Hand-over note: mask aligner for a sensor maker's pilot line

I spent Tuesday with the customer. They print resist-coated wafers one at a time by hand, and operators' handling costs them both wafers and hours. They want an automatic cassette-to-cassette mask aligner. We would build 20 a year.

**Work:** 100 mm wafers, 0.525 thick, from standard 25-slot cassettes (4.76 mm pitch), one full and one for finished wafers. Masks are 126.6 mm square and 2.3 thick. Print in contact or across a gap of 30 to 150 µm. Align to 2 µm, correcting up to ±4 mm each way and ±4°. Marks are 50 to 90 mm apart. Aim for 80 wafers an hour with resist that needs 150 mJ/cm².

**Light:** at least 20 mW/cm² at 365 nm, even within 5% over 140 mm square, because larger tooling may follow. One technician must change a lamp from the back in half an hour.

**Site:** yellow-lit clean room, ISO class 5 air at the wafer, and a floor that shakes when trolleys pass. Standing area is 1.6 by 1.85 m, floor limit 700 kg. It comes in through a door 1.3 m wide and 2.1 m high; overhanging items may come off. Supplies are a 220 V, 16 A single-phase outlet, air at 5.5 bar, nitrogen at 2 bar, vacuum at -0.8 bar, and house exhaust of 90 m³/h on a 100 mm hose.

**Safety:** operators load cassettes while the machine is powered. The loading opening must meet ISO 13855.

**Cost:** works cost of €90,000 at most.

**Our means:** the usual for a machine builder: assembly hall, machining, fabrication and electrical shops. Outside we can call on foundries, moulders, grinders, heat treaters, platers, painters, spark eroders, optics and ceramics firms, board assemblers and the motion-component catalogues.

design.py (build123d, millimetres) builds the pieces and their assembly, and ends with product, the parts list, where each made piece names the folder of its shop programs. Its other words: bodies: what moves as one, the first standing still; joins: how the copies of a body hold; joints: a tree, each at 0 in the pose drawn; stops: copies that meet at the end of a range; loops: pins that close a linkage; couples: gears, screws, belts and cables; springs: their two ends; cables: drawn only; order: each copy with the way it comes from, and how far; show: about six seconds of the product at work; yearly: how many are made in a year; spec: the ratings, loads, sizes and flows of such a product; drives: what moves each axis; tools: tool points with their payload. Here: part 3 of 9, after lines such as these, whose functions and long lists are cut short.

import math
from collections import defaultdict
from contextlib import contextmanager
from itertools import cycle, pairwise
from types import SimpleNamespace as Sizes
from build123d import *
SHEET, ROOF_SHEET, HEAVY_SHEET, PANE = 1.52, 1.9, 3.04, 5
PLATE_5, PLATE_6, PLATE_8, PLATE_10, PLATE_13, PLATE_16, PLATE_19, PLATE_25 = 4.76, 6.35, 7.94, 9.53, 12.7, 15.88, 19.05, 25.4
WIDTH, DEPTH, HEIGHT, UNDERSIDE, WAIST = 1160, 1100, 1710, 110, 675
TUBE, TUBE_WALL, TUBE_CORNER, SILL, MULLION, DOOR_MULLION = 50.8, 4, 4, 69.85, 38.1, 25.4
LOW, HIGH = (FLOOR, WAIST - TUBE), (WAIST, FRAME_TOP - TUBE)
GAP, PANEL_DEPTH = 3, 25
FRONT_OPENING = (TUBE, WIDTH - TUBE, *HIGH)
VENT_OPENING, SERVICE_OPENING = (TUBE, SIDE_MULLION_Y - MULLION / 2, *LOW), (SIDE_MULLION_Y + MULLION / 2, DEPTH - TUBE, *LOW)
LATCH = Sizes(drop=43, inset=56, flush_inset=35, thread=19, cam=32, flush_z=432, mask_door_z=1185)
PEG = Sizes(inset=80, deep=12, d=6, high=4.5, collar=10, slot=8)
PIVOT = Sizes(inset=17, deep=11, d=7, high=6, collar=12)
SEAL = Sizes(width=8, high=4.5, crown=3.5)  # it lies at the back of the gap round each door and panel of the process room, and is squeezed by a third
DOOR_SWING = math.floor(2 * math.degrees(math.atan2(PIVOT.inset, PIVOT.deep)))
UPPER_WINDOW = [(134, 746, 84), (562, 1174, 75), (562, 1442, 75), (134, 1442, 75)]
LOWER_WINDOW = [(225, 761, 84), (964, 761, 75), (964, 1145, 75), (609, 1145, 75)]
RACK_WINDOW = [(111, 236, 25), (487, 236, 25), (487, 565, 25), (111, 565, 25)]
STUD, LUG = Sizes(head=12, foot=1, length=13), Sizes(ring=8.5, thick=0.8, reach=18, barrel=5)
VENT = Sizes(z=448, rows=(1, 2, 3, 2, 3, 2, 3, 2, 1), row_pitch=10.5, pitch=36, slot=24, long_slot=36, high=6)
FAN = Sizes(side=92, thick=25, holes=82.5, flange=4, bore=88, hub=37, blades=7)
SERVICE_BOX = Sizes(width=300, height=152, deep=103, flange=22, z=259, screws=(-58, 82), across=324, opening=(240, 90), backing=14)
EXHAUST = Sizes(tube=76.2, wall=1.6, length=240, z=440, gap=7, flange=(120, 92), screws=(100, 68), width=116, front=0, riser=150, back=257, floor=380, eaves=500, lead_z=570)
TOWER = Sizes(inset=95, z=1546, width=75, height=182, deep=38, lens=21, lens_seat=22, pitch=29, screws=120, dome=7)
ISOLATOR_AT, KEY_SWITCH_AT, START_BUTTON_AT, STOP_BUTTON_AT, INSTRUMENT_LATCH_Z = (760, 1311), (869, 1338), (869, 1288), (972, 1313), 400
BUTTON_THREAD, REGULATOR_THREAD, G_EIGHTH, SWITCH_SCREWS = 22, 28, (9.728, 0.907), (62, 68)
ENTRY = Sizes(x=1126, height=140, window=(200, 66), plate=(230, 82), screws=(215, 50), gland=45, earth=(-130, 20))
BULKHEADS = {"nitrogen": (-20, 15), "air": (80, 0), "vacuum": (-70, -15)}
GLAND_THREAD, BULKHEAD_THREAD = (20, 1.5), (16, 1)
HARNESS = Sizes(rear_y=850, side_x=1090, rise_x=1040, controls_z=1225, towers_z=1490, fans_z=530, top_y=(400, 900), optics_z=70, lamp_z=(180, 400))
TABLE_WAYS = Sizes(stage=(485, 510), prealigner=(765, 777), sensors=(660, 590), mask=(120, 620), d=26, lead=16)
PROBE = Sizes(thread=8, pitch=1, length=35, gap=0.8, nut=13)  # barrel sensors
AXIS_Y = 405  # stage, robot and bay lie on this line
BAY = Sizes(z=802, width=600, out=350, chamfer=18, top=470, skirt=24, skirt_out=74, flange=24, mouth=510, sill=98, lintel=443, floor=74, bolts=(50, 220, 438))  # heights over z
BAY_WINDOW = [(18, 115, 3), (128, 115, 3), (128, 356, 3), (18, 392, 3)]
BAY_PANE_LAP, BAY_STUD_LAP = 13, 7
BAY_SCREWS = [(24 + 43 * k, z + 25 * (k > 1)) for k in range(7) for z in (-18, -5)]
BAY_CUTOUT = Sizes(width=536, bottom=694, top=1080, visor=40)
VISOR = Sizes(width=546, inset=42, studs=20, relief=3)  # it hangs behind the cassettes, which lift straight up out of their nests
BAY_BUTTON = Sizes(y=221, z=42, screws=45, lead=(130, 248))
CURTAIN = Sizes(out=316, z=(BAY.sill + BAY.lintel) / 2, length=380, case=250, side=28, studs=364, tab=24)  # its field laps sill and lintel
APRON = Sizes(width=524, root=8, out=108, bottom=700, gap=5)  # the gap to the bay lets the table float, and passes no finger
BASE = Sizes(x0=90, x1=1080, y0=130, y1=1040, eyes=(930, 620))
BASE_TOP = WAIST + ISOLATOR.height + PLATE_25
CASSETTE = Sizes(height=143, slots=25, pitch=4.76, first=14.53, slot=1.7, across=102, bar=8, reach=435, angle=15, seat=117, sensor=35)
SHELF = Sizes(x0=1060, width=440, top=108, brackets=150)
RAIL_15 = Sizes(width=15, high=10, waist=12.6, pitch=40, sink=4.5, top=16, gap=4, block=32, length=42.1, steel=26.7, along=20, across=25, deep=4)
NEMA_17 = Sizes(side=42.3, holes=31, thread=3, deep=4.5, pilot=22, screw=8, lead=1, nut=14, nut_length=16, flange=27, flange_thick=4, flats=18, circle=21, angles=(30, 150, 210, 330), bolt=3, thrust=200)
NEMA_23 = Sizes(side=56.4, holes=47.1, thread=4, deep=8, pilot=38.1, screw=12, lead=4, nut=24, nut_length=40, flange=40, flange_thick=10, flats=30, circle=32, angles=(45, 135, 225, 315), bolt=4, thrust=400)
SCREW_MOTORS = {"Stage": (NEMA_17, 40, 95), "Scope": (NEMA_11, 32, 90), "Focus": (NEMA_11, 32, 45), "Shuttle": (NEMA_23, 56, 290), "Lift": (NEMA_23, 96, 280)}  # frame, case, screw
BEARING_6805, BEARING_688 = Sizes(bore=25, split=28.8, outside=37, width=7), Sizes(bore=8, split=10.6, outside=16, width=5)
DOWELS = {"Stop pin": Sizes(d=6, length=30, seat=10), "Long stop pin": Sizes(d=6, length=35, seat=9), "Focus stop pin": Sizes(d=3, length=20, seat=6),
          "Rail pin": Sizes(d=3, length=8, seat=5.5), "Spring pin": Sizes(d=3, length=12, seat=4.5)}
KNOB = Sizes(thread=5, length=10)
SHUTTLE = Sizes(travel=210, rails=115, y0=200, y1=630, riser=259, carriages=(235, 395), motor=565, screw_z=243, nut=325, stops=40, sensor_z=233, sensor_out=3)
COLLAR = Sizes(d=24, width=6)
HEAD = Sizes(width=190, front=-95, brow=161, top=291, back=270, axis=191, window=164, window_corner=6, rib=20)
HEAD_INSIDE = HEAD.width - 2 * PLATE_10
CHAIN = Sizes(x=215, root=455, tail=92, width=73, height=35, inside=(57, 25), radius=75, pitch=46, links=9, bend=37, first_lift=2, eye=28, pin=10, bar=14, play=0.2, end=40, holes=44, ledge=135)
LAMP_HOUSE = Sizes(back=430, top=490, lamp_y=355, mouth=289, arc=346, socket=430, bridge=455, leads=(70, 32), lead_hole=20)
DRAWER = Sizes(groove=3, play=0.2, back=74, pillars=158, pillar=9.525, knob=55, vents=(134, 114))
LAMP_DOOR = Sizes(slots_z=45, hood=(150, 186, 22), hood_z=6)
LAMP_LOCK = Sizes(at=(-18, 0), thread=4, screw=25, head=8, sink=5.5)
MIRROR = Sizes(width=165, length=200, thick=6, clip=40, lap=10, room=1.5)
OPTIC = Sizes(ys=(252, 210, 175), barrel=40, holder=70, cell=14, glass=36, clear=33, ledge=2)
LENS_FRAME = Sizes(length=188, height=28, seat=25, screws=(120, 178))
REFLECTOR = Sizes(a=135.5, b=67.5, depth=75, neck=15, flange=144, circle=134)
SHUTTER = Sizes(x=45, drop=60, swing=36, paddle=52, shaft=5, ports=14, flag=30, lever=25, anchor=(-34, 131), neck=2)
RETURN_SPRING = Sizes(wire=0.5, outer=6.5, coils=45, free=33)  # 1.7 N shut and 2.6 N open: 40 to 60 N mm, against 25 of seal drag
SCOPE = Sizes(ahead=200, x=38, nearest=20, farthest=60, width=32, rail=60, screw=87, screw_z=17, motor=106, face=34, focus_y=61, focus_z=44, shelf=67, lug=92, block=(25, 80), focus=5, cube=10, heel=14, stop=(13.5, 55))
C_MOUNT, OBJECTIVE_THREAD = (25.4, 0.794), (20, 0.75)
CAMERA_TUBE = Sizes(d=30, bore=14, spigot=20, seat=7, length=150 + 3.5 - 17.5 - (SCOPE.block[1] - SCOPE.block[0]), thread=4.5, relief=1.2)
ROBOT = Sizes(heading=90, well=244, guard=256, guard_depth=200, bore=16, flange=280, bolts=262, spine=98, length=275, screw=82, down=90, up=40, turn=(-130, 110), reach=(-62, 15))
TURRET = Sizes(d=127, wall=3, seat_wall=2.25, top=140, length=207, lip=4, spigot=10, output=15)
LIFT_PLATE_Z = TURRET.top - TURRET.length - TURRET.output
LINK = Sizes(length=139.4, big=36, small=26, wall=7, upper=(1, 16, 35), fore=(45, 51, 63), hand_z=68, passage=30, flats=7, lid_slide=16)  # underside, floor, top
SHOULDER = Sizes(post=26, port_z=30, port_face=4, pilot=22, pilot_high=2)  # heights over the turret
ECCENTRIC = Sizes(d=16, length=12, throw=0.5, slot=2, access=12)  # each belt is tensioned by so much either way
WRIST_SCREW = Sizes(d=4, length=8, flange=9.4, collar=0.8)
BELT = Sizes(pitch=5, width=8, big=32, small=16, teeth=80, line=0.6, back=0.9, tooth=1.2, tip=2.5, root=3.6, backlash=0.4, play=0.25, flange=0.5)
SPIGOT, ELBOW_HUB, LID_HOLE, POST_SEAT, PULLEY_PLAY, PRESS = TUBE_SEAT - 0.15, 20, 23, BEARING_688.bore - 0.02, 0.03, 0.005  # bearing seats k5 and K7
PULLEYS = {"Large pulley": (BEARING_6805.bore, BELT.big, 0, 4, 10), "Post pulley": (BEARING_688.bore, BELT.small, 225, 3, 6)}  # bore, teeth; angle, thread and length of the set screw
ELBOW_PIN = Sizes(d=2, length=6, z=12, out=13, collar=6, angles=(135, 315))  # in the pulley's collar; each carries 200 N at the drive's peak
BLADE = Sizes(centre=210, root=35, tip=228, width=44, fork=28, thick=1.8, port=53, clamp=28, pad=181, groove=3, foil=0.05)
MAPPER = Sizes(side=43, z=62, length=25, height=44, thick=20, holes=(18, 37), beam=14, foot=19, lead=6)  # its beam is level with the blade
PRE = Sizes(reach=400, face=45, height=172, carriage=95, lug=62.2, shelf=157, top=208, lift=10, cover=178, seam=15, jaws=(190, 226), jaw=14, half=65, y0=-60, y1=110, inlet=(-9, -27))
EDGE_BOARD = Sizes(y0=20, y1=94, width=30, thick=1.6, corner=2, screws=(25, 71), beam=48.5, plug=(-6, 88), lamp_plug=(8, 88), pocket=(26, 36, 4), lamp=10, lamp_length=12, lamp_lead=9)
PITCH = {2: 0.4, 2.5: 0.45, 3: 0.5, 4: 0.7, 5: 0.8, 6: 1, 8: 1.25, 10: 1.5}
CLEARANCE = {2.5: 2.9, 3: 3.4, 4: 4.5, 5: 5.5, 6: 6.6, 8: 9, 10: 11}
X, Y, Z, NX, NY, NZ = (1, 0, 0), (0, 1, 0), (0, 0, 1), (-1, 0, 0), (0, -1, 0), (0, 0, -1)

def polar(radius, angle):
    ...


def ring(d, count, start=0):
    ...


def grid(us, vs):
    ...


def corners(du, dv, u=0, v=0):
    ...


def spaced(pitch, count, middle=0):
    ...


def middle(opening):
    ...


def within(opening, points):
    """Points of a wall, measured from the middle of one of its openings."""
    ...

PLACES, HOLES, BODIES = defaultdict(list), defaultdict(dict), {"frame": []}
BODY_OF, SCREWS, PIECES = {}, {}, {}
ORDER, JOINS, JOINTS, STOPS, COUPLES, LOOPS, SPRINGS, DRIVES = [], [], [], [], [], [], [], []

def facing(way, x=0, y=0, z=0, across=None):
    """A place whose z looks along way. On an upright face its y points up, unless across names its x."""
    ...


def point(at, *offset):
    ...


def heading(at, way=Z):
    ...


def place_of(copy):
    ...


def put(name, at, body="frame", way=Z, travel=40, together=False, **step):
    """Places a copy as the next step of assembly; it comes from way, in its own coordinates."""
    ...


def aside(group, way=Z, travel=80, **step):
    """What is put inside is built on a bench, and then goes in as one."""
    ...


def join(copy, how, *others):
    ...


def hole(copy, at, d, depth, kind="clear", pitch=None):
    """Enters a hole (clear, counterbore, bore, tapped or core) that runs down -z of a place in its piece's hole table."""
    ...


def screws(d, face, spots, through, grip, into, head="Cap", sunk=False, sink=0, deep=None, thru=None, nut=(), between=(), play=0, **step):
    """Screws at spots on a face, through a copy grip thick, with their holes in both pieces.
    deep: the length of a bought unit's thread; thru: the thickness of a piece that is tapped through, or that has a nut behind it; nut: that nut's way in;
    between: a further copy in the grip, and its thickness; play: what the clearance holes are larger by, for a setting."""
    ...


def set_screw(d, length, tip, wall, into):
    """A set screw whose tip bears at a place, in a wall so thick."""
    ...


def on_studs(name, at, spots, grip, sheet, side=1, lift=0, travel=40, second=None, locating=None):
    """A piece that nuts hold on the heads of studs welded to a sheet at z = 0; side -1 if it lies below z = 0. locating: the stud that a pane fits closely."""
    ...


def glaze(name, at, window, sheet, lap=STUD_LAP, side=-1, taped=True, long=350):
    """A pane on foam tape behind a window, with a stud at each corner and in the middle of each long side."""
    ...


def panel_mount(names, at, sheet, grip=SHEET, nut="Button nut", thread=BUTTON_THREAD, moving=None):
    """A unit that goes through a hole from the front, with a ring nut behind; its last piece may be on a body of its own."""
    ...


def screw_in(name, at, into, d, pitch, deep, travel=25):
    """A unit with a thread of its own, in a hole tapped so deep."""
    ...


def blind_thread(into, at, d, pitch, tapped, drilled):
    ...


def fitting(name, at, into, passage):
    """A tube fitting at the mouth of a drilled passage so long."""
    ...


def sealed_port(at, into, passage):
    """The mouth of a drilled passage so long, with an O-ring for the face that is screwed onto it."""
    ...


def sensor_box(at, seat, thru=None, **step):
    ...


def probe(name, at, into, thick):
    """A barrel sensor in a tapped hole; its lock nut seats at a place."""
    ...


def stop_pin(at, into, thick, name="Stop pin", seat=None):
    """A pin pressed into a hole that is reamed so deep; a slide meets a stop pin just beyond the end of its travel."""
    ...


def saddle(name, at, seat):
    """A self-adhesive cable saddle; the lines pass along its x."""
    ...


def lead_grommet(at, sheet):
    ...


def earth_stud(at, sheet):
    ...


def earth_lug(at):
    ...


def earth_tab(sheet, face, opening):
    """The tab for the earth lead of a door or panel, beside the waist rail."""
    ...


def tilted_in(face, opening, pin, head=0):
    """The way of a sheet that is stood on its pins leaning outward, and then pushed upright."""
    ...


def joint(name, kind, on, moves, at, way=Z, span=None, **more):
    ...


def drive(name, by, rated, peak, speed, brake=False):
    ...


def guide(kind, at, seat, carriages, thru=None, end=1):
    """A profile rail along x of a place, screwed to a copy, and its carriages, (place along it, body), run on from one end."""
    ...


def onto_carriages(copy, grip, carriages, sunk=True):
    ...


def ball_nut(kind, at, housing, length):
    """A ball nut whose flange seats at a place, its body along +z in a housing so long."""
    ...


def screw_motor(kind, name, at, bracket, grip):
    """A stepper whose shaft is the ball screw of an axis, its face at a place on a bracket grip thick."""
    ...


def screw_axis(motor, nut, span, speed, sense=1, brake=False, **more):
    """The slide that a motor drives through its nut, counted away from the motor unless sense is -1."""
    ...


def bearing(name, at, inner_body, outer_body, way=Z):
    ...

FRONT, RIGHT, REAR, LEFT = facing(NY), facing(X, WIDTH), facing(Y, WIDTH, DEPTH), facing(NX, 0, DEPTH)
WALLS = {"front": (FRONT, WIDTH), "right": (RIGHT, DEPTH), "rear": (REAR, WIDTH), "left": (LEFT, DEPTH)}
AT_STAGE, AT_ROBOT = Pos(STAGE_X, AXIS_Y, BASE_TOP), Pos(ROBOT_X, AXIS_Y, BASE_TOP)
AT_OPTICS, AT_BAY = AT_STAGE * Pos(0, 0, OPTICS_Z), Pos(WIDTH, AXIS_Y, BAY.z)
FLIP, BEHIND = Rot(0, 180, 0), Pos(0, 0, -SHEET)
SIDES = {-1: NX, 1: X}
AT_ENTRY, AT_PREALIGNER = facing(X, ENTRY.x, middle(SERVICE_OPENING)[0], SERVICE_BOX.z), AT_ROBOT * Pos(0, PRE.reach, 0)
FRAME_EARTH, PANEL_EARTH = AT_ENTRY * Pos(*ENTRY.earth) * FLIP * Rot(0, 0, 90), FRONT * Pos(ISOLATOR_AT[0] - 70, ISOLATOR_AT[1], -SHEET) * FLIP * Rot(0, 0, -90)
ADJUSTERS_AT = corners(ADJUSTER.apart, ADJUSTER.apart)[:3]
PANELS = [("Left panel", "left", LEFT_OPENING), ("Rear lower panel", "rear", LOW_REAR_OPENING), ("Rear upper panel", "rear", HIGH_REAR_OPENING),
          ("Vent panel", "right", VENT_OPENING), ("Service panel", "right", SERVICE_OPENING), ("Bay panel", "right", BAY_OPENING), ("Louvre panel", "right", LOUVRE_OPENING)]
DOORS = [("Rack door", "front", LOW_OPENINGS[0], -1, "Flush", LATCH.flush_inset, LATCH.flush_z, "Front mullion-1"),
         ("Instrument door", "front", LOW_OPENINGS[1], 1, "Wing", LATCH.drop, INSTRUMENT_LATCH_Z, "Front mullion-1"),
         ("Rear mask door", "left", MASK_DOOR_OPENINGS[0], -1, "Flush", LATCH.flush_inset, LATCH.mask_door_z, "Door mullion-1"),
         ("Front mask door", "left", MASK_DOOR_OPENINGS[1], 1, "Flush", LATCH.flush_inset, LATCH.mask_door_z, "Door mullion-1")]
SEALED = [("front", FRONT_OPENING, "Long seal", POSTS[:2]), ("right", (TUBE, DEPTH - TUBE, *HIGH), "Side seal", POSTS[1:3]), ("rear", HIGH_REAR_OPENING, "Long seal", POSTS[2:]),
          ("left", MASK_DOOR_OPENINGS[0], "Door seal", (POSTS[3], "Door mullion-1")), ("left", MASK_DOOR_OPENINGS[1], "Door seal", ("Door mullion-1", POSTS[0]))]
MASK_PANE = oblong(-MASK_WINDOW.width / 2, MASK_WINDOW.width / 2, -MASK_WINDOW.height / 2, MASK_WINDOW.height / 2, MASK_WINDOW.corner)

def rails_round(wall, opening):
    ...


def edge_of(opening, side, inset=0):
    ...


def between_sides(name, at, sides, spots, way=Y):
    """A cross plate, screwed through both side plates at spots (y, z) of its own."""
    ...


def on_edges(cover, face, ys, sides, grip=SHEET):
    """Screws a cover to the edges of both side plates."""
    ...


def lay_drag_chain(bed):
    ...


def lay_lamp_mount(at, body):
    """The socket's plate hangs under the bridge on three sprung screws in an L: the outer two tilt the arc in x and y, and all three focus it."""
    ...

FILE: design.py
def lay_illuminator():
    at, body, centre = AT_OPTICS, "shuttle", (SHUTTLE.y0 + SHUTTLE.y1) / 2
    carriages = [c for k in (1, 2) for c in guide("Shuttle", place_of(f"Riser-{k}") * Pos(0, 0, SHUTTLE.riser) * Rot(0, 0, -90), f"Riser-{k}", [(centre - y, body) for y in SHUTTLE.carriages])]
    with aside("illuminator", Z, 760):
        bed = put("Optics carriage", at, body)
        housing = put("Shuttle nut block", AT_STAGE * facing(NY, 0, SHUTTLE.nut, SHUTTLE.screw_z), body, NY)
        nut = ball_nut("Shuttle", place_of(housing), housing, PLATE_25)
        screws(5, at * Pos(0, SHUTTLE.nut - PLATE_25 / 2, 0), grid(spaced(40, 2), [0]), bed, PLATE_19, housing, sunk=True, sink=9)
        sink = put("Heat sink", at * Pos(0, LAMP_HOUSE.lamp_y, 0), body)
        screws(4, place_of(sink) * facing(NZ, z=-PLATE_19), grid(spaced(80, 2), [0]), bed, PLATE_19, sink, sunk=True, deep=7)
        frame = put("Lens frame", at, body)
        screws(4, at * facing(NZ, z=-PLATE_19), corners(*LENS_FRAME.screws), bed, PLATE_19, frame, sunk=True)
        join(put("Front lens", at * Pos(0, 0, LENS_FRAME.seat), body, travel=60), "glue", frame)  # potted in silicone
        head, house = {}, {}
        for sides, name, ys in ((head, "Head side", (HEAD.front + 30, HEAD.back - 15)), (house, "Lamp house side", (HEAD.back + 20, LAMP_HOUSE.back - 30))):
            for side in SIDES:
                x = side * (HEAD.width - PLATE_10) / 2
                sides[side] = put("Lamp house left side" if sides is house and side < 0 else name, at * facing(X, x - PLATE_10 / 2), body, Y)
                screws(4, at * Pos(x, 0, -PLATE_19) * FLIP, grid([0], ys), bed, PLATE_19, sides[side], sunk=True)
        wall = between_sides("Lamp house wall", at * facing(NY, 0, HEAD.back + PLATE_10), house, grid(spaced(400, 2, LAMP_HOUSE.top / 2), [PLATE_10 / 2]))
        pivot = at * facing(Y, SHUTTER.x, HEAD.back, HEAD.axis - SHUTTER.drop)
        unit = put("Shutter actuator", pivot, body, NZ), put("Shutter shaft", pivot, "shutter", together=True)
        hole(wall, pivot * Pos(0, 0, PLATE_10), 9, PLATE_10)
        screws(3, pivot * Pos(0, 0, PLATE_10), ring(24, 2), wall, PLATE_10, unit[0], sunk=True, deep=5)
        blade = put("Shutter blade", pivot * Pos(0, 0, PLATE_10 + 2) * Rot(0, 0, math.degrees(math.atan2(SHUTTER.drop, SHUTTER.x))), "shutter", travel=150)
        set_screw(3, 6, place_of(blade) * facing(NX, -SHUTTER.shaft / 2, 0, 4.5), 5.5, blade)
        pin = DOWELS["Spring pin"]
        hooks = [stop_pin(at * facing(Y, SHUTTER.anchor[0], HEAD.back + PLATE_10, SHUTTER.anchor[1]), wall, PLATE_10, "Spring pin"),
                 stop_pin(place_of(blade) * Pos(SHUTTER.lever, 0, pin.seat), blade, pin.seat, "Spring pin")]
        a, b = [Vector(point(place_of(hook), 0, 0, pin.length - SHUTTER.neck)) for hook in hooks]
        pull = (b - a).normalized()
        clear = pull * (pin.d + RETURN_SPRING.outer * pull.Y) / 2
        a, b = a + clear, b - clear
        RETURN_SPRING.fitted = round((b - a).length, 2)
        spring = put("Shutter spring", Plane(a, z_dir=pull).location, body, path=[[0, 150, 0]])
        SPRINGS.append({"copy": spring, "from": [body, point(Pos(a))], "to": ["shutter", point(Pos(b))]})
        probe("Shutter sensor", at * facing(NY, SHUTTER.x - SHUTTER.flag, HEAD.back, HEAD.axis - SHUTTER.drop), wall, PLATE_10)
        joint("shutter", "hinge", body, "shutter", pivot, Z, (0, SHUTTER.swing))  # without air, the spring shuts it
        drive("shutter", unit, 0.1, 0.12, 450)
        for name, y in zip(("Integrator", "Condenser", "Integrator"), OPTIC.ys):
            seat = at * facing(NY, 0, y, HEAD.axis)
            holder = between_sides("Optic holder", seat, head, grid(spaced(44, 2), [PLATE_13 / 2]))
            with aside(f"cell for {holder.lower()}", NY, 450):
                cell = put("Lens cell", seat, body)
                join(put(name, seat * Pos(0, 0, OPTIC.ledge), body), "glue", cell)  # potted in silicone
            set_screw(4, 10, seat * facing(Y, 0, OPTIC.barrel / 2, PLATE_13 / 2), (OPTIC.holder - OPTIC.barrel) / 2, holder)
        slant = at * Pos(0, 0, HEAD.axis) * Rot(45, 0, 0)
        backing = between_sides("Mirror plate", slant * Pos(0, 0, MIRROR.thick), head, grid(spaced(140, 2), [PLATE_10 / 2]), Z)
        join(put("Turning mirror", slant, body, Y, 210), "glue", backing)  # bedded in silicone
        for turn in (0, 180):
            clip = put("Mirror clip", slant * Rot(0, 0, turn) * Pos(0, MIRROR.length / 2), body, Y, 20)
            screws(3, place_of(clip) * facing(Y, 0, SHEET, MIRROR.thick + PLATE_10 / 2), grid(spaced(24, 2), [0]), clip, SHEET, backing, "Button")
        slant = at * Pos(0, LAMP_HOUSE.lamp_y, HEAD.axis) * Rot(45, 0, 0) * Pos(0, 0, -3)
        backing = between_sides("Cold mirror plate", slant * Pos(0, 0, -PLATE_10), house, grid(spaced(100, 2), [PLATE_10 / 2]))
        join(put("Cold mirror", slant, body, Y, 200), "glue", backing)  # bedded in silicone
        lamp = at * Pos(0, LAMP_HOUSE.lamp_y, 0)
        # Reflector, socket and lamp are one drawer. With its leads unplugged it slides out by the door; the lamp unscrews through the reflector's mouth, and the socket keeps its setting
        with aside("lamp drawer", Y, 200):
            shelf = put("Reflector shelf", lamp * Pos(0, 0, LAMP_HOUSE.mouth - PLATE_10), body)
            reflector = put("Reflector", lamp * Pos(0, 0, LAMP_HOUSE.mouth), body)
            screws(3, place_of(reflector) * Pos(0, 0, 3), ring(REFLECTOR.circle, 3, 90), reflector, 3, shelf, thru=PLATE_10)
            pillars = [put("Lamp pillar", lamp * Pos(x, 0, LAMP_HOUSE.mouth), body) for x in spaced(DRAWER.pillars, 2)]
            with aside("lamp", Z, 200):
                bridge = lay_lamp_mount(lamp, body)
            for pillar in pillars:
                screws(4, place_of(pillar) * facing(NZ, z=-PLATE_10), [(0, 0)], shelf, PLATE_10, pillar)
                screws(4, place_of(pillar) * Pos(0, 0, LAMP_HOUSE.bridge - LAMP_HOUSE.mouth + PLATE_10), [(0, 0)], bridge, PLATE_10, pillar)
            put("Mercury lamp", lamp * Pos(0, 0, LAMP_HOUSE.arc), body, NZ, 150)
        tip = place_of(shelf) * facing(NX, DRAWER.play / 2 - HEAD_INSIDE / 2 - DRAWER.groove, DRAWER.knob, PLATE_10 / 2)
        hole(house[-1], tip * Pos(0, 0, PLATE_10 - DRAWER.groove + DRAWER.play / 2), 5, PLATE_10 - DRAWER.groove, "tapped")
        put("Mask knob", tip, body)  # the same thumb screw locks the drawer against its right-hand groove
        face = at * facing(NY, 0, HEAD.back, EXHAUST.z)
        with aside("exhaust tube", NY):
            flange = put("Exhaust flange", face, body)
            join(put("Exhaust tube", face * Pos(0, 0, PLATE_5), body), "weld", flange)
        screws(4, face * Pos(0, 0, PLATE_5), corners(*EXHAUST.screws), flange, PLATE_5, wall, thru=PLATE_10)
        screw_in("Thermal cutout", at * facing(X, HEAD.width / 2, HEAD.back + 50, EXHAUST.z), house[1], 4, PITCH[4], PLATE_10)
        lug = put("Earth lug", at * facing(X, HEAD.width / 2, HEAD.back + 50, HARNESS.lamp_z[0] + 70), body)  # on bare metal, as are the seats of the house's screws
        screws(4, place_of(lug) * Pos(0, 0, LUG.thick), [(0, 0)], lug, LUG.thick, house[1], "Button", thru=PLATE_10)
        face = at * facing(NY, 0, HEAD.front - SHEET, HEAD.brow / 2)
        on_edges(put("Head front cover", face, body), face, spaced(HEAD.brow - 36, 2), head)
        cover = put("Head cover", at * Pos(0, 0, HEAD.top), body)
        on_edges(cover, at * Pos(0, 0, HEAD.top + SHEET), (70, HEAD.back - 25), head)
        on_edges(cover, at * Pos(0, HEAD.front, HEAD.brow) * Rot(45, 0, 0) * Pos(0, 0, SHEET), [30], head)
        join(put("Oval grommet", at * Pos(SHUTTER.x, HEAD.back - SHUTTER.ports, HEAD.top + SHEET), body), "snap", cover)
        seat = place_of("Mirror plate-1") * Pos(0, 0, PLATE_10)  # on the beam's axis, it reads the light that the mirror lets through
        screw_in("Dose sensor", seat, "Mirror plate-1", PROBE.thread, PROBE.pitch, PLATE_10, 50)
        hole(cover, at * Pos(0, 0, HEAD.axis) * Rot(45, 0, 0) * Pos(0, 0, (HEAD.brow - HEAD.front - HEAD.axis) / math.sqrt(2) + SHEET), PROBE.thread + 0.5, SHEET)
        face = at * facing(Y, 0, LAMP_HOUSE.back + SHEET, LAMP_HOUSE.top / 2)
        with aside("lamp door", Y):
            door = put("Lamp door", face, body)
            join(put("Light trap", face * Pos(0, LAMP_DOOR.hood_z - LAMP_HOUSE.top / 2, LAMP_DOOR.hood[2]), body), "weld", door)
        on_edges(door, face * Rot(0, 0, 180), spaced(300, 2), house)
        face = at * Pos(0, (HEAD.back + LAMP_HOUSE.back) / 2, LAMP_HOUSE.top + PLATE_5)
        lid = put("Lamp house lid", face, body)
        on_edges(lid, face, spaced(120, 2), house, PLATE_5)
        for spot in (*ADJUSTERS_AT, LAMP_LOCK.at):  # with one of these plugs out, a hexagon key reaches a screw of the lamp's mount while the lamp burns
            mouth = lamp * Pos(*spot, LAMP_HOUSE.top + PLATE_5)
            hole(lid, mouth, KNOB.thread, PLATE_5, "tapped")
            put("Mask knob", mouth * Pos(0, 0, -KNOB.length), body)
        probe("Lamp door sensor", at * Pos(0, LAMP_HOUSE.back - 12, LAMP_HOUSE.top + PLATE_5), lid, PLATE_5)
        hole(lid, place_of(join(put("Lamp grommet", lamp * Pos(*LAMP_HOUSE.leads, LAMP_HOUSE.top + PLATE_5), body, travel=15), "snap", lid)), LAMP_HOUSE.lead_hole, PLATE_5)
    onto_carriages(bed, PLATE_19, carriages)
    lay_drag_chain(bed)
    sensor_box(at * Pos(CHAIN.ledge - 17, LAMP_HOUSE.lamp_y - 40, 0) * Rot(0, 0, 90), bed)
    saddle("Large saddle", at * facing(X, HEAD.width / 2, 40, HARNESS.optics_z), head[1])
    for z in HARNESS.lamp_z:
        saddle("Large saddle", at * facing(X, HEAD.width / 2, LAMP_HOUSE.lamp_y + LAMP_HOUSE.leads[1], z, Z), house[1])
    screw_axis(screw_motor("Shuttle", body, place_of("Shuttle motor plate-1"), "Shuttle motor plate-1", PLATE_13), nut, (0, SHUTTLE.travel), 80, -1)
    with aside("stop collar", path=[[0, -97, 0], [-400, 0, 0]]):
        collar = put("Stop collar", place_of("Shuttle motor-1") * Pos(0, 0, SCREW_MOTORS["Shuttle"][2]), "shuttle screw")
        set_screw(4, 5, place_of(collar) * facing(X, NEMA_23.screw / 2, 0, -COLLAR.width / 2), (COLLAR.d - NEMA_23.screw) / 2, collar)


def lay_microscopes():
    bed, line, names = "Optics carriage-1", AT_OPTICS * Pos(0, -SCOPE.ahead, 0), {-1: "left", 1: "right"}
    carriages = guide("Stage", line * Pos(0, SCOPE.rail, 0), bed, [(side * SCOPE.x, name + " scope") for side, name in names.items()])
    for (side, name), carriage in zip(names.items(), carriages):
        at, body, focus = line * Pos(side * SCOPE.x, 0, 0), name + " scope", name + " focus"
        with aside(body):
            saddle = put("Scope saddle", at, body)
            nut = ball_nut("Scope", at * facing(SIDES[-side], side * SCOPE.width / 2, SCOPE.screw, SCOPE.screw_z, across=Z), saddle, SCOPE.width)
            runner = guide("Focus", at * facing(NY, 0, SCOPE.face, SCOPE.focus_z - 3, across=Z), saddle, [(3, focus)])
        onto_carriages(saddle, 7, [carriage], sunk=False)
        face = line * facing(SIDES[-side], side * SCOPE.motor, SCOPE.screw, SCOPE.screw_z)
        with aside(body + " motor", SIDES[side], 90):
            bracket = put("Scope motor bracket", face, "shuttle")
            motor = screw_motor("Scope", body, face, bracket, PLATE_8)
        screws(3, face * facing(Y, 0, 8 - SCOPE.screw_z, PLATE_8 / 2), grid(spaced(39, 2), [0]), bracket, 8, bed)
        screw_axis(motor, nut, (SCOPE.nearest - SCOPE.x, SCOPE.farthest - SCOPE.x), 10, -1)
        with aside(focus + " motor"):
            plate = put("Focus motor plate", at * Pos(0, SCOPE.focus_y, SCOPE.shelf), body)
            motor = screw_motor("Focus", focus, place_of(plate), plate, PLATE_8)
        screws(3, at * Pos(0, SCOPE.face + 6, SCOPE.shelf + PLATE_8), grid(spaced(20, 2), [0]), plate, PLATE_8, saddle, sunk=True)
        with aside(focus, Z, 110):
            slide = put("Focus slide", at, focus)
            screw_axis(motor, ball_nut("Focus", at * Pos(0, SCOPE.focus_y, SCOPE.lug), slide, 12), (-SCOPE.focus, SCOPE.focus), 5)
        onto_carriages(slide, 8, runner)
        stop_pin(at * facing(NY, SCOPE.stop[0], SCOPE.face, SCOPE.stop[1]), saddle, 12, "Focus stop pin")
        with aside(name + " microscope", NY):
            tube = put("Microscope block", at * Pos(0, 0, SCOPE.block[0]), focus)
            join(put("Beam splitter", at * Pos(0, 0, sum(SCOPE.block) / 2), focus), "glue", tube)
            put("Objective", place_of(tube), focus, NZ)
            blind_thread(tube, place_of(tube) * FLIP, *OBJECTIVE_THREAD, 6, 8)
            top, seat = at * Pos(0, 0, SCOPE.block[1]), (SCOPE.block[1] - SCOPE.block[0] + SCOPE.cube) / 2
            hole(tube, top, CAMERA_TUBE.spigot, CAMERA_TUBE.seat, "bore")
            hole(tube, top * Pos(0, 0, -CAMERA_TUBE.seat), 16, seat - CAMERA_TUBE.seat, "counterbore")
            hole(tube, top * Pos(0, 0, -seat), SCOPE.cube - 1, seat - SCOPE.cube - 8)
            put("Camera tube", top, focus)
            put("Camera", top * Pos(0, 0, CAMERA_TUBE.length), focus)
            set_screw(3, 6, top * facing(NY, 0, 0.01 - CAMERA_TUBE.spigot / 2, -CAMERA_TUBE.seat / 2), (SCOPE.width - CAMERA_TUBE.spigot) / 2 + 0.01, tube)
            side_port = place_of(put("Spot light", at * facing(NY, 0, -SCOPE.width / 2, sum(SCOPE.block) / 2), focus))
            blind_thread(tube, side_port, PROBE.thread, PROBE.pitch, 9, 12)
        screws(3, at * facing(NY, 0, -SCOPE.width / 2, sum(SCOPE.block) / 2), corners(23, 36)[::3], tube, SCOPE.width, slide, sunk=True, thru=8)
    outer = SCOPE.farthest + (SCOPE.width + DOWELS["Stop pin"].d) / 2 + 1
    for spot in ((0, SCOPE.screw), *grid((-outer, outer), [SCOPE.screw + SCOPE.heel - 2])):
        stop_pin(line * Pos(*spot), bed, PLATE_19)


def link_lid(name, link, levels, thick, at_tip, whole=True, **step):
    """A lid, screwed to a link's wall at these angles round its small end and, if whole, along the rest of it."""
    lid = put(name, place_of(link) * Pos(0, 0, levels[2]), BODY_OF[link], **step)
    middles = LINK.big - LINK.wall / 2, LINK.small - LINK.wall / 2
    spots = [(LINK.length + u, v) for u, v in (polar(middles[1], a) for a in at_tip)] + [(-middles[0], 0), *grid([LINK.length / 2], spaced(sum(middles), 2))] * whole
    screws(3, place_of(lid) * Pos(0, 0, thick), spots, lid, thick, link, "Button")
    return lid


def pulley(name, at, shaft, way=Z):
    """A pulley with its set screw on the side that the belt doesn't reach."""
    bore, teeth, angle, d, length = PULLEYS[name]
    with aside(f"{name.lower()} on {shaft.lower()}", heading(at, way), 50):
        wheel = put(name, at, BODY_OF[shaft])
        set_screw(d, length, at * Rot(0, 0, angle) * facing(X, bore / 2, 0, 4.5), teeth * BELT.pitch / (2 * math.pi) - bore / 2, wheel)
    return wheel


def lay_arm(cap, shaft):
    shoulder = place_of(cap) * Rot(0, 0, ROBOT.heading + 90)
    elbow = shoulder * Pos(LINK.length, 0, 0)
    upper = put("Upper arm", shoulder, "upper arm", travel=80)
    for k in range(2):
        inner, outer = bearing("Shoulder bearing", shoulder * Pos(0, 0, LINK.upper[0] + 1 + k * BEARING_6805.width), "turret", "upper arm")
        join(inner, "press", cap), join(outer, "press", upper)
    fixed = pulley("Large pulley", shoulder * Pos(0, 0, LINK.upper[1] + 1), cap)
    screw_in("Barb elbow", shoulder * facing(NY, 0, -SHOULDER.port_face, SHOULDER.port_z), shaft, 3, PITCH[3], SHOULDER.port_face, 10)  # its tube is pushed on while the arm is open
    with aside("elbow post"):
        bush = put("Elbow bush", elbow * Pos(0, ECCENTRIC.throw, LINK.upper[1]), "upper arm")  # sealed with vacuum grease; turned from below, it tensions the belt
        post = join(put("Elbow post", elbow * Pos(0, 0, LINK.upper[1]), "upper arm"), "press", bush)
        hole(bush, place_of(post), POST_SEAT, ECCENTRIC.length, "bore")
    fitting("Barb elbow", elbow * Pos(-LINK.passage, 0, LINK.upper[1]) * Rot(0, 0, 180), upper, LINK.upper[1] - LINK.upper[0])
    with aside("elbow hub"):
        hub = put("Elbow hub", elbow * Pos(0, 0, LINK.fore[0]), "forearm")
        driven = join(put("Elbow pulley", elbow * Pos(0, 0, LINK.upper[1] + 1), "forearm", NZ), "glue", hub)  # with retaining compound, and cross pinned
        for angle in ELBOW_PIN.angles:
            mouth = place_of(driven) * Rot(0, 0, angle) * facing(X, ELBOW_PIN.out, 0, ELBOW_PIN.z)
            hole(driven, mouth * Pos(0, 0, 1), ELBOW_PIN.d, ELBOW_PIN.length)
            hole(hub, mouth * Pos(0, 0, (ELBOW_HUB + PRESS) / 2 - ELBOW_PIN.out), ELBOW_PIN.d - 0.02, ELBOW_PIN.length, "bore")
            join(put("Elbow pin", mouth * Pos(0, 0, -ELBOW_PIN.length), "forearm", travel=15), "press", hub)
        for z, way in ((LINK.upper[1] + 1, NZ), (LINK.fore[1] - BEARING_688.width, Z)):
            inner, outer = bearing("Arm bearing", elbow * Pos(0, 0, z), "upper arm", "forearm", way)
            join(inner, "press", post), join(outer, "press", hub)
    belt = put("Arm belt", shoulder * Pos(0, 0, LINK.upper[1] + 1 + BELT.play), "upper arm", in_place="wound")  # slipped over both pulleys while slack
    set_screw(5, 16, place_of(bush) * facing(X, ECCENTRIC.d / 2, 0, (ECCENTRIC.slot - ECCENTRIC.length) / 2), LINK.small - ECCENTRIC.d / 2, upper)
    join(put("Arm foil", elbow * Pos(-LINK.passage / 2, 0, LINK.upper[0]), "upper arm", NZ, 20), "glue", upper)
    # The lid is in two parts, which slide in under the hub's flange: a belt is changed without drawing a bearing
    lid = link_lid("Upper arm lid", upper, LINK.upper, PLATE_6, (-105, 105), path=[heading(shoulder, (-LINK.lid_slide, 0, 0)), [0, 0, 50]])
    screws(4, place_of(lid) * Pos(0, 0, PLATE_6), [(0, 0)], lid, PLATE_6 - 4, shaft, "Button", deep=6.5)
    link_lid("Upper arm cap", upper, LINK.upper, PLATE_6, (-50, 50), whole=False, way=X)
    with aside("forearm"):  # the wrist's bearings are pressed on while the post's foot stands on the anvil
        fore = put("Forearm", shoulder, "forearm")
        pin = join(put("Wrist post", shoulder * Pos(0, 0, LINK.fore[1]), "forearm"), "press", fore)
        with aside("wrist"):
            wrist = put("Wrist hub", shoulder * Pos(0, 0, LINK.hand_z), "hand")
            for z, way in ((LINK.fore[1] + 1, NZ), (LINK.hand_z - 1 - BEARING_688.width, Z)):
                inner, outer = bearing("Arm bearing", shoulder * Pos(0, 0, z), "forearm", "hand", way)
                join(inner, "press", pin), join(outer, "press", wrist)
            wrist_pulley = pulley("Large pulley", shoulder * Pos(0, 0, LINK.fore[1] + 2), wrist, NZ)
        blind_thread(pin, place_of(put("Wrist screw", shoulder * Pos(0, 0, LINK.hand_z - 1), "forearm")), WRIST_SCREW.d, PITCH[WRIST_SCREW.d], WRIST_SCREW.length + 2, WRIST_SCREW.length + 3.5)
    screws(3, elbow * Pos(0, 0, LINK.fore[1]), ring(30, 3, 60), fore, LINK.fore[1] - LINK.fore[0], hub, "Button", sink=1.2, deep=3.7, play=0.6)  # the play tensions its belt
    COUPLES.append({"follows": "elbow", "drive": "robot reach", "ratio": -BELT.big / BELT.small, "between": [driven, fixed], "belt": belt})
    fixed = pulley("Post pulley", elbow * Pos(0, 0, LINK.fore[1] + 2), post)
    belt = put("Arm belt", shoulder * Pos(0, 0, LINK.fore[1] + 2 + BELT.play), "forearm", in_place="wound")  # slipped over likewise
    COUPLES.append({"follows": "wrist", "drive": "elbow", "ratio": -BELT.small / BELT.big, "between": [wrist_pulley, fixed], "belt": belt})
    link_lid("Forearm lid", fore, LINK.fore, SHEET, [0])
    at = place_of(cap) * Rot(0, 0, ROBOT.heading) * Pos(0, 0, LINK.hand_z + PLATE_6)
    hand = put("Hand", at, "hand")
    screws(3, at, ring(27, 3, 60), hand, PLATE_6, wrist, sunk=True, thru=6)
    with aside("blade"):
        blade = put("Blade", at, "hand")
        join(put("Blade foil", at, "hand", NZ), "glue", blade)
    root = at * Pos(BLADE.port, 0, BLADE.thick)
    with aside("blade clamp"):
        clamp = put("Blade clamp", root, "hand")
        fitting("Barb elbow", root * facing(NX, -BLADE.clamp / 2, 0, PLATE_6 / 2, across=Y), clamp, BLADE.clamp / 2 + 3)
        sealed_port(root * FLIP, clamp, PLATE_6 / 2)
    screws(3, root * Pos(0, 0, PLATE_6), corners(18, 28), clamp, PLATE_6 + BLADE.thick, hand, "Button", sink=2, thru=PLATE_6)
    for spot in corners(18, 28):
        hole(blade, root * Pos(*spot), CLEARANCE[3], BLADE.thick)
    fitting("Barb elbow", elbow * Pos(0, 0, LINK.hand_z) * Rot(0, 0, 150), post, LINK.hand_z - LINK.fore[0])
    join(put("Wafer", at * Pos(BLADE.centre, 0, BLADE.thick), "hand"), "rests", blade)
    joint("robot reach", "hinge", "turret", "upper arm", shoulder * Pos(0, 0, LINK.upper[1]), Z, ROBOT.reach)
    joint("elbow", "hinge", "upper arm", "forearm", elbow * Pos(0, 0, LINK.fore[0]))
    joint("wrist", "hinge", "forearm", "hand", shoulder * Pos(0, 0, LINK.fore[2]))


def lay_robot():
    at, lift, saddle_x = AT_ROBOT, "robot lift", ROBOT.spine - RAIL_15.top
    with aside("robot", Z, 1350):
        spine = put("Robot spine", at * Pos(ROBOT.spine + PLATE_13 / 2, 0, 0))
        carriages = guide("Lift", at * facing(NX, ROBOT.spine, 0, -140, across=Z), spine, [(LIFT_PLATE_Z + 140 - drop, lift) for drop in (22, 67)])
        saddle = put("Robot saddle", at * Pos(saddle_x - PLATE_13 / 2, 0, LIFT_PLATE_Z), lift, NX)
        onto_carriages(saddle, PLATE_13, carriages)
        deck = at * Pos(0, 0, LIFT_PLATE_Z)
        with aside("turn drive", Z, 200):
            plate = put("Robot lift plate", deck, lift)
            nut = ball_nut("Lift", deck * Pos(0, ROBOT.screw, 0), plate, PLATE_13)
            unit = put("Turn motor", deck, lift, NZ), put("Turn output", deck, "turret", together=True)
            screws(5, deck * Pos(0, 0, PLATE_13), corners(48, 48), plate, PLATE_13, unit[0], sunk=True, deep=8)
        screws(5, place_of(saddle) * Pos(0, 0, PLATE_13), grid([0], spaced(46, 2)), plate, PLATE_13, saddle, sunk=True, sink=7)
        joint("robot turn", "hinge", lift, "turret", deck, Z, ROBOT.turn)
        drive("robot turn", unit, 5, 11, 180)
        foot = put("Robot foot", at * Pos(0, 0, -ROBOT.length), way=NZ)
        screws(6, place_of(spine) * facing(NZ, z=-ROBOT.length - PLATE_13), grid([0], spaced(46, 2)), foot, PLATE_13, spine, sunk=True)
        screw_in("Short buffer", place_of(foot) * Pos(saddle_x - PLATE_13 / 2, 0), foot, 5, PITCH[5], PLATE_13)
        screw_in("Long buffer", deck * Pos(saddle_x - 9, 0, PLATE_13), plate, 5, PITCH[5], PLATE_13)
        screw_axis(screw_motor("Lift", lift, at * Pos(0, ROBOT.screw, -ROBOT.length - PLATE_13), foot, PLATE_13), nut, (-ROBOT.down, ROBOT.up), 80, brake=True)
        flange = put("Robot flange", at)
        screws(6, place_of(spine) * Pos(0, 0, PLATE_13), grid([0], spaced(46, 2)), flange, PLATE_13, spine, sunk=True)
        top, bottom, thick = at * Pos(0, 0, TURRET.top), deck * Pos(0, 0, TURRET.output), TURRET.lip + TURRET.spigot
        with aside("turret", Z, 100):
            floor = put("Turret floor", bottom, "turret")
            tube = put("Turret tube", bottom * Pos(0, 0, TURRET.lip), "turret")
            rim_screws(bottom * Pos(0, 0, TURRET.lip + TURRET.spigot / 2), tube, floor)
        screws(5, bottom * Pos(0, 0, thick), ring(34, 4), floor, thick, unit[1], sunk=True, deep=8)
        with aside("reach drive", Z, 110):
            cap = put("Turret cap", top, "turret")
            unit = put("Reach motor", top * Pos(0, 0, -thick), "turret", NZ, 50), put("Reach shaft", top * Pos(0, 0, -thick) * Rot(0, 0, ROBOT.heading + 90), "upper arm", together=True)
            screws(4, top, corners(31, 31), cap, thick, unit[0], sunk=True, deep=8)
        rim_screws(top * Pos(0, 0, -TURRET.lip - TURRET.spigot / 2), tube, cap)
    screws(6, at * Pos(0, 0, PLATE_13), ring(ROBOT.bolts, 4, 45), flange, PLATE_13, "Base plate-1", sunk=True)
    lay_arm(cap, unit[1])
    drive("robot reach", unit, 3.5, 8, 120)
    lay_mapper(cap)


def lay_mapper(cap):
    """The sensor that finds a cassette's full slots as the turret rises; it stands on the side that the elbow never reaches."""
    at = place_of(cap) * Rot(0, 0, ROBOT.heading) * facing(NY, 0, -MAPPER.side)
    bracket = put("Mapper bracket", at, "turret")
    screws(3, at * facing(Y, 0, HEAVY_SHEET, MAPPER.thick / 2), grid(spaced(14, 2), [0]), bracket, HEAVY_SHEET, cap)
    sensor = put("Mapping sensor", at * Pos(0, MAPPER.z), "turret")
    screws(3, place_of(sensor) * Pos(0, 0, MAPPER.thick), corners(*MAPPER.holes)[1:3], sensor, MAPPER.thick, bracket, thru=HEAVY_SHEET)
    hole(cap, at * facing(Y, -MAPPER.length, 0, MAPPER.lead), MAPPER.lead, TURRET.lip + TURRET.spigot)


def rim_screws(at, tube, end):
    for k in range(3):
        screws(3, at * Rot(0, 0, 30 + 120 * k) * facing(X, TURRET.d / 2), [(0, 0)], tube, (TURRET.d - SPIGOT) / 2, end, "Button")


def lay_prealigner():
    at, lift = AT_PREALIGNER, "spinner lift"
    with aside("pre-aligner", Z, 950):
        foot = put("Prealigner foot", at)
        upright = put("Prealigner upright", at * Pos(0, PRE.face + PLATE_16 / 2, PLATE_13))
        screws(6, place_of(upright) * facing(NZ, z=-PLATE_13), grid(spaced(40, 2), [0]), foot, PLATE_13, upright, sunk=True)
        hole(foot, Pos(*TABLE_WAYS.prealigner, BASE_TOP + PLATE_13), TABLE_WAYS.d, PLATE_13)
        with aside("spinner cylinder"):
            unit = put("Spinner cylinder", at * Pos(0, 0, PLATE_13)), put("Spinner cylinder rod", at * Pos(0, 0, PLATE_13), lift, together=True)
            screw_in("Tube elbow", at * facing(NY, 0, -14.5, PLATE_13 + 6, across=NZ), unit[0], 5, PITCH[5], 4.5, 4.1)
        screws(4, at * facing(NZ), corners(18, 18), foot, PLATE_13, unit[0], sunk=True, deep=8)
        joint(lift, "slide", "frame", lift, at * Pos(0, 0, PRE.lug), Z, (0, PRE.lift))
        drive(lift, unit, 100, 111, 50)
        carriages = guide("Short", at * facing(NY, 0, PRE.face, PRE.carriage + PRE.lift / 2, across=Z), upright, [(-PRE.lift / 2, lift)])
        bracket = put("Spinner bracket", at * Pos(0, 0, PRE.lug), lift, NY, 100)
        onto_carriages(bracket, 8, carriages)
        screws(4, at * Pos(0, 0, PRE.lug + 8), [(0, 0)], bracket, 8, unit[1], deep=10)
        face = at * Pos(0, 0, PRE.shelf)
        unit = put("Spinner motor", face, lift, path=[[0, 0, -26], [0, -90, 0]]), put("Spinner shaft", face, "spinner", together=True)
        hole(bracket, face * Pos(0, 0, 8), NEMA_17.pilot + 0.1, 8, "bore")
        screws(3, face * Pos(0, 0, 8), corners(NEMA_17.holes, NEMA_17.holes), bracket, 8, unit[0], sunk=True, deep=NEMA_17.deep)
        spinner = put("Spinner", at * Pos(0, 0, PRE.top), "spinner", path=[[0, 0, 16], [0, -90, 0]])
        set_screw(3, 6, face * facing(NY, 0, -4, 17), 6, spinner)
        joint("spinner", "hinge", lift, "spinner", face)
        drive("spinner", unit, 0.2, 0.42, 360)
        back = at * facing(Y, 0, PRE.face + PLATE_16 + 15, PRE.height - 22)
        with aside("edge sensor", Y, 100):
            frame = put("Edge sensor frame", at * Pos(0, PRE.face + PLATE_16, 0))
            lamp = join(put("Edge lamp", at * Pos(0, EDGE_BOARD.beam, PRE.jaws[0]), travel=60), "glue", frame)
            hole(frame, place_of(lamp), EDGE_BOARD.lamp, EDGE_BOARD.lamp_length, "counterbore")
            hole(frame, at * facing(NZ, 0, EDGE_BOARD.beam, PRE.jaws[1]), EDGE_BOARD.lamp + 1, PRE.jaw - EDGE_BOARD.pocket[2])  # the light that passes the wafer's edge
            hole(frame, at * facing(Y, 0, PRE.face + PLATE_16 + 15, PRE.jaws[0] - EDGE_BOARD.lamp_lead), 4, PRE.face + PLATE_16 + 15 - EDGE_BOARD.beam)
            top = at * Pos(0, 0, PRE.jaws[1] + PRE.jaw + EDGE_BOARD.thick)
            screws(3, top, grid([0], EDGE_BOARD.screws), put("Edge sensor board", top * FLIP, way=NZ), EDGE_BOARD.thick, frame, "Button")
        screws(4, back, grid([0], spaced(22, 2)), frame, 15, upright, sunk=True, sink=7)
    screws(6, at * Pos(0, (PRE.y0 + PRE.y1) / 2, PLATE_13), corners(2 * PRE.half - 24, PRE.y1 - PRE.y0 - 24), foot, PLATE_13, "Base plate-1", sunk=True)
    with aside("pre-aligner cover", Z, 250):
        cover = put("Prealigner cover", at * Pos(0, 0, PRE.cover))
        rear = join(put("Prealigner cover back", at * facing(Y, 0, PRE.y1, PRE.cover)), "weld", cover)
        for side in SIDES:
            join(put("Prealigner cover side", at * facing(X, side * (PRE.half + SHEET / 2) - SHEET / 2, 0, PRE.cover), way=(0, 0, side)), "weld", cover, rear)
    for sheet, way, y in ((cover, NY, PRE.y0 - SHEET), (rear, Y, PRE.y1 + SHEET)):
        screws(3, at * facing(way, 0, y, PLATE_13 / 2 + 1), [(0, 0)], sheet, SHEET, foot, "Button")


def lay_shelf():
    brackets = [put("Shelf bracket", Pos(BASE.x1, y, BASE_TOP)) for y in spaced(2 * SHELF.brackets, 2, AXIS_Y)]
    for bracket in brackets:
        screws(8, place_of(bracket) * Pos(0, 0, 30), [(-92, 0), (-66, 0)], bracket, 30, "Base plate-1", sunk=True, sink=13)
    stations = {side: AT_ROBOT * Rot(0, 0, side * CASSETTE.angle) * Pos(CASSETTE.reach, 0, CASSETTE.seat) for side in SIDES}
    with aside("shelf", X, 220):
        shelf = put("Cassette shelf", Pos(WIDTH, AXIS_Y, BASE_TOP + SHELF.top))
        for side, at in stations.items():
            probe("Cassette sensor", at * Pos(0, -side * CASSETTE.sensor, SHELF.top - CASSETTE.seat - PLATE_13) * FLIP, shelf, PLATE_13)
    for bracket in brackets:
        screws(6, place_of(bracket) * Pos(0, 0, SHELF.top), [(0, 0), (140, 0)], shelf, PLATE_13, bracket, sunk=True)
    at = Pos(WIDTH, AXIS_Y, APRON.bottom)
    with aside("apron", X, 130):
        apron = put("Apron", at)
        for side in SIDES:  # TIG welded
            join(put("Apron cheek", at * facing(NY, 0, side * (APRON.width - SHEET) / 2 + SHEET / 2), way=(0, 0, -side)), "weld", apron)
    screws(4, place_of(shelf) * facing(X, APRON.out, 0, -PLATE_13 / 2), grid(spaced(195, 3), [0]), apron, SHEET, shelf, "Button")
    for side, at in stations.items():
        nest = put("Cassette nest", at)
        screws(4, at, grid(spaced(64, 2), [0]), nest, CASSETTE.seat - SHELF.top, shelf, sunk=True, thru=PLATE_13, path=[[0, 0, 40], [150, 0, 0]])
        hole(nest, at * Pos(0, -side * CASSETTE.sensor), PROBE.thread + 1, CASSETTE.seat - SHELF.top)

def lay_cassettes():
    for number, (at, wafers) in enumerate(zip(PLACES["Cassette nest"], (2, 0)), 1):
        with aside(f"cassette {number}", path=[[0, 0, 40], [BAY.out + 110, 0, 0]]):  # in over the bay's sill, and straight down
            cassette = join(put("Cassette", at), "rests", f"Cassette nest-{number}")
            for k in range(wafers):
                join(put("Wafer", at * Pos(0, 0, CASSETTE.first + k * CASSETTE.pitch - CASSETTE.slot / 2), way=NX, travel=110), "rests", cassette)


def latch(parts, at, sheet, turn=0, body="frame"):
    """Fits a quarter-turn latch, and gives the place of its cam."""
    panel_mount(parts, at, sheet, nut="Latch nut", thread=LATCH.thread, moving=body)
    return at * Pos(0, 0, -PANEL_DEPTH - HEAVY_SHEET) * Rot(0, 0, turn)


def lay_bay(panel):
    at, inside = AT_BAY, BAY.width / 2 - SHEET
    with aside("bay", X):
        wall = put("Bay wall", at)
        floor = join(put("Bay floor", at * Pos(0, 0, BAY.floor), way=NZ, travel=120), "weld", wall)
        join(put("Bay roof", at * Pos(0, 0, BAY.top)), "weld", wall)
        for side, inward, outward in ((-1, Y, NY), (1, NY, Y)):
            glaze("Bay pane", at * facing(NY, 0, side * inside), BAY_WINDOW, wall, BAY_STUD_LAP, side, taped=False, long=200)
            plate = put("Bay edge plate", at * facing(NY, 0, side * (inside - HEAVY_SHEET / 2)), way=(0, 0, side))
            screws(3, at * facing(outward, 0, side * BAY.width / 2), [(-side * x, z) for x, z in BAY_SCREWS], wall, SHEET, plate, "Button", thru=HEAVY_SHEET)
            bar = at * facing(inward, CURTAIN.out, side * inside, CURTAIN.z, X)
            on_studs("Light curtain", bar, grid([-CURTAIN.tab], spaced(CURTAIN.studs, 2)), 3, wall, second="Light curtain case")
        face = at * facing(X, BAY.out, BAY_BUTTON.y, BAY_BUTTON.z)
        screws(3, face, corners(BAY_BUTTON.screws, BAY_BUTTON.screws), wall, SHEET, put("Button plate", face * BEHIND, way=NZ), "Button", thru=HEAVY_SHEET)
        panel_mount(["Load button", "Load button cap"], face, wall, SHEET + HEAVY_SHEET)
        lead_grommet(place_of(floor) * Pos(*BAY_BUTTON.lead), floor)
    for side in SIDES:
        spots = grid([side * (BAY.width - BAY.flange - 4) / 2], BAY.bolts)
        screws(4, at * facing(NX, -SHEET), spots, panel, SHEET, wall, "Button", thru=SHEET, nut=[[8, 0, 0], [0, 90 * side, 0], [0, 0, -BAY.top]])


def seal(name, face, way, u, v, seat):
    """A strip that stands in a gap of a wall and looks along way."""
    join(put(name, face * facing(way, u, v, SEAL.width / 2 - PANEL_DEPTH), travel=10), "glue", seat)


def lay_seals():
    for wall, opening, name, uprights in SEALED:
        face, (u, v) = WALLS[wall][0], middle(opening)
        for way, edge, rail in zip((Y, NY), opening[2:], rails_round(wall, opening)):
            seal(name, face, way, u, edge, rail)
        for way, edge, upright in zip((X, NX), opening[:2], uprights):
            seal("Upright seal", face, way, edge, v, upright)


def lay_front():
    at = FRONT * Pos(*middle(FRONT_OPENING))
    with aside("front panel", NY):
        panel = put("Front panel", at)
        earth_stud(PANEL_EARTH, panel)
        earth_lug(PANEL_EARTH)
        for name, x, z, along in (("Large", HARNESS.rise_x, 820, Z), ("Large", HARNESS.rise_x, 1120, Z), ("Small", 760, HARNESS.towers_z, X), ("Small", 300, HARNESS.towers_z, X)):
            saddle(name + " saddle", facing(Y, x, SHEET, z, along), panel)
        glaze("Upper pane", at * BEHIND, within(FRONT_OPENING, UPPER_WINDOW), panel)
        glaze("Lower pane", at * BEHIND, within(FRONT_OPENING, LOWER_WINDOW), panel)
        for x in (TOWER.inset, WIDTH - TOWER.inset):
            tower = put("Signal tower", FRONT * Pos(x, TOWER.z))
            for colour, z in zip(("Green", "Amber", "Red"), spaced(TOWER.pitch, 3, 3)):
                put(f"{colour} lens", place_of(tower) * Pos(0, z), together=True)
            screws(4, place_of(tower) * BEHIND * FLIP, grid([0], spaced(TOWER.screws, 2)), panel, SHEET, tower, "Button", deep=8)
            hole(panel, place_of(tower), 12, SHEET)
        face = FRONT * Pos(*ISOLATOR_AT)
        unit = put("Main switch", face, travel=60), put("Main switch handle", face, "main switch", together=True)
        hole(panel, face, 51, SHEET)
        screws(4, face * BEHIND * FLIP, corners(*SWITCH_SCREWS), panel, SHEET, unit[0], "Button", deep=8)
        joint("main switch", "hinge", "frame", "main switch", face, Z, (0, 90), holds_by=list(unit))
        panel_mount(["Key switch"], FRONT * Pos(*KEY_SWITCH_AT), panel)
        panel_mount(["Start button"], FRONT * Pos(*START_BUTTON_AT), panel)
        unit = panel_mount(["Emergency stop", "Emergency stop head"], FRONT * Pos(*STOP_BUTTON_AT), panel, moving="emergency stop")
        joint("emergency stop", "slide", "frame", "emergency stop", place_of(unit[0]), NZ, (0, 5), holds_by=unit)
    for side, post in ((-1, "Left post-1"), (1, "Right post-1")):
        for z in spaced(400, 3, middle(FRONT_OPENING)[1]):
            seat = FRONT * facing(SIDES[-side], edge_of(FRONT_OPENING, side), z, -PIVOT.deep, across=Z)
            put("Nylon spacer", seat, way=X)
            screws(4, seat * Pos(0, 0, GAP + SHEET), [(0, 0)], panel, GAP + SHEET, post, "Button", thru=TUBE_WALL)


def lay_doors():
    for name, wall, opening, side, kind, inset, z, _ in DOORS:
        face, body = WALLS[wall][0], name.lower()
        at, lock = face * Pos(*middle(opening)), face * Pos(edge_of(opening, -side, inset), z)
        pivots = [face * facing(way, edge_of(opening, side, PIVOT.inset), v, -PIVOT.deep) for way, v in ((Y, opening[2]), (NY, opening[3]))]
        below, above = rails_round(wall, opening)
        screws(4, pivots[0] * Pos(0, 0, GAP + PIVOT.high), [(0, 0)], put("Pivot bush", pivots[0]), GAP + PIVOT.high, below, thru=TUBE_WALL)
        with aside(body, **tilted_in(face, opening, PIVOT, 4)):
            door = put(name, at, body)
            earth_tab(name, face, opening)
            if name == "Rack door":
                glaze("Rack pane", at * BEHIND, within(opening, RACK_WINDOW), door)
            if wall == "left":
                glaze("Mask door pane", at * BEHIND, MASK_PANE, door)
            cam = latch([f"{kind} latch", f"{kind} latch handle"], lock, door, 90 * side, body + " latch")
        for pivot in pivots:
            hole(door, pivot * Pos(0, 0, GAP + SHEET), PIVOT.d + 0.3, SHEET)
        path = [[0, 0, -16], *([[0, 22, 0], [-70, 0, 0], [0, 0, -60], [0, -80, 0]] if name == "Instrument door" else [heading(face, (0, 0, -50))])]
        bush = put("Pivot bush", pivots[1] * Pos(0, 0, GAP + PIVOT.high) * FLIP, path=path)
        screws(4, place_of(bush) * FLIP, [(0, 0)], bush, GAP + PIVOT.high, above, thru=TUBE_WALL, path=path)
        onward = {"Instrument door": [[75, 0, 0], [0, -80, 0]], "Rack door": [[-35, 0, 0], [0, 0, 170], [0, 100, 0]]}.get(name, [[30, 0, 0]])
        put("Latch cam", cam, body + " latch", path=[heading(face, (0, 0, -13)), *onward])
        joint(body, "hinge", "frame", body, pivots[0], (0, 0, side), (0, DOOR_SWING), after={body + " latch": 90})
        joint(body + " latch", "hinge", body, body + " latch", lock, (0, 0, side), (0, 90), holds_by=[f"{kind} latch{part}-{len(PLACES[kind + ' latch'])}" for part in ("", " handle")])


def lay_panels():
    for k, (name, wall, opening) in enumerate(PANELS):
        face = WALLS[wall][0]
        at = face * Pos(*middle(opening))
        with aside(f"panel {k + 1}", **tilted_in(face, opening, PEG)):
            panel = put(name, at)
            earth_tab(name, face, opening)
            if name == "Service panel":
                backing = join(put("Service backing", face * Pos(middle(opening)[0], SERVICE_BOX.z, -SHEET), way=NZ), "weld", panel)  # spot welded
            if name in ("Vent panel", "Service panel"):
                on_studs("Fan", face * Pos(middle(opening)[0], VENT.z, -SHEET) * FLIP, corners(FAN.holes, FAN.holes), FAN.flange, panel)
            if name == "Bay panel":
                on_studs("Port pane", face * Pos(AXIS_Y, BAY_CUTOUT.top, -SHEET), grid(spaced(240, 3), [VISOR.studs]), PANE, panel, -1, locating=1)
                lay_bay(panel)
            if name == "Louvre panel":
                seal("Upright seal", face, NX, opening[0] + GAP, middle(opening)[1], panel)
            cams = [latch(["Panel latch"], face * Pos(edge_of(opening, side, LATCH.inset), opening[3] - LATCH.drop), panel) for side in SIDES]
        for cam in cams:
            _, y, z = point(cam)
            onward = [[0, 0, 150]] if opening[2:] == HIGH else [heading(face, (-WIDTH, 0, 0))] if wall != "right" else [[0, middle(SERVICE_OPENING)[0] - y, 0], [0, 0, SERVICE_BOX.z - 12 - z], [120, 0, 0]]
            put("Latch cam", cam, path=[heading(face, (0, 0, -45)), *onward])
    face = AT_ENTRY * Pos(0, 0, PLATE_5 + PLATE_6)
    with aside("gland plate", X, 70):
        plate = put("Gland plate", face)
        screw_in("Cable gland", face * Pos(ENTRY.gland, 0), plate, *GLAND_THREAD, PLATE_6)
        for spot in BULKHEADS.values():
            screw_in("Bulkhead union", face * Pos(*spot), plate, *BULKHEAD_THREAD, PLATE_6)
    screws(4, face, corners(*ENTRY.screws), plate, PLATE_6, "Service bracket-1", thru=PLATE_5)
    box = put("Service box", RIGHT * Pos(middle(SERVICE_OPENING)[0], SERVICE_BOX.z))
    screws(3, place_of(box) * Pos(0, 0, SHEET), grid(spaced(SERVICE_BOX.across, 2), SERVICE_BOX.screws), box, 2 * SHEET, backing, "Button", thru=HEAVY_SHEET, between=("Service panel-1", SHEET))
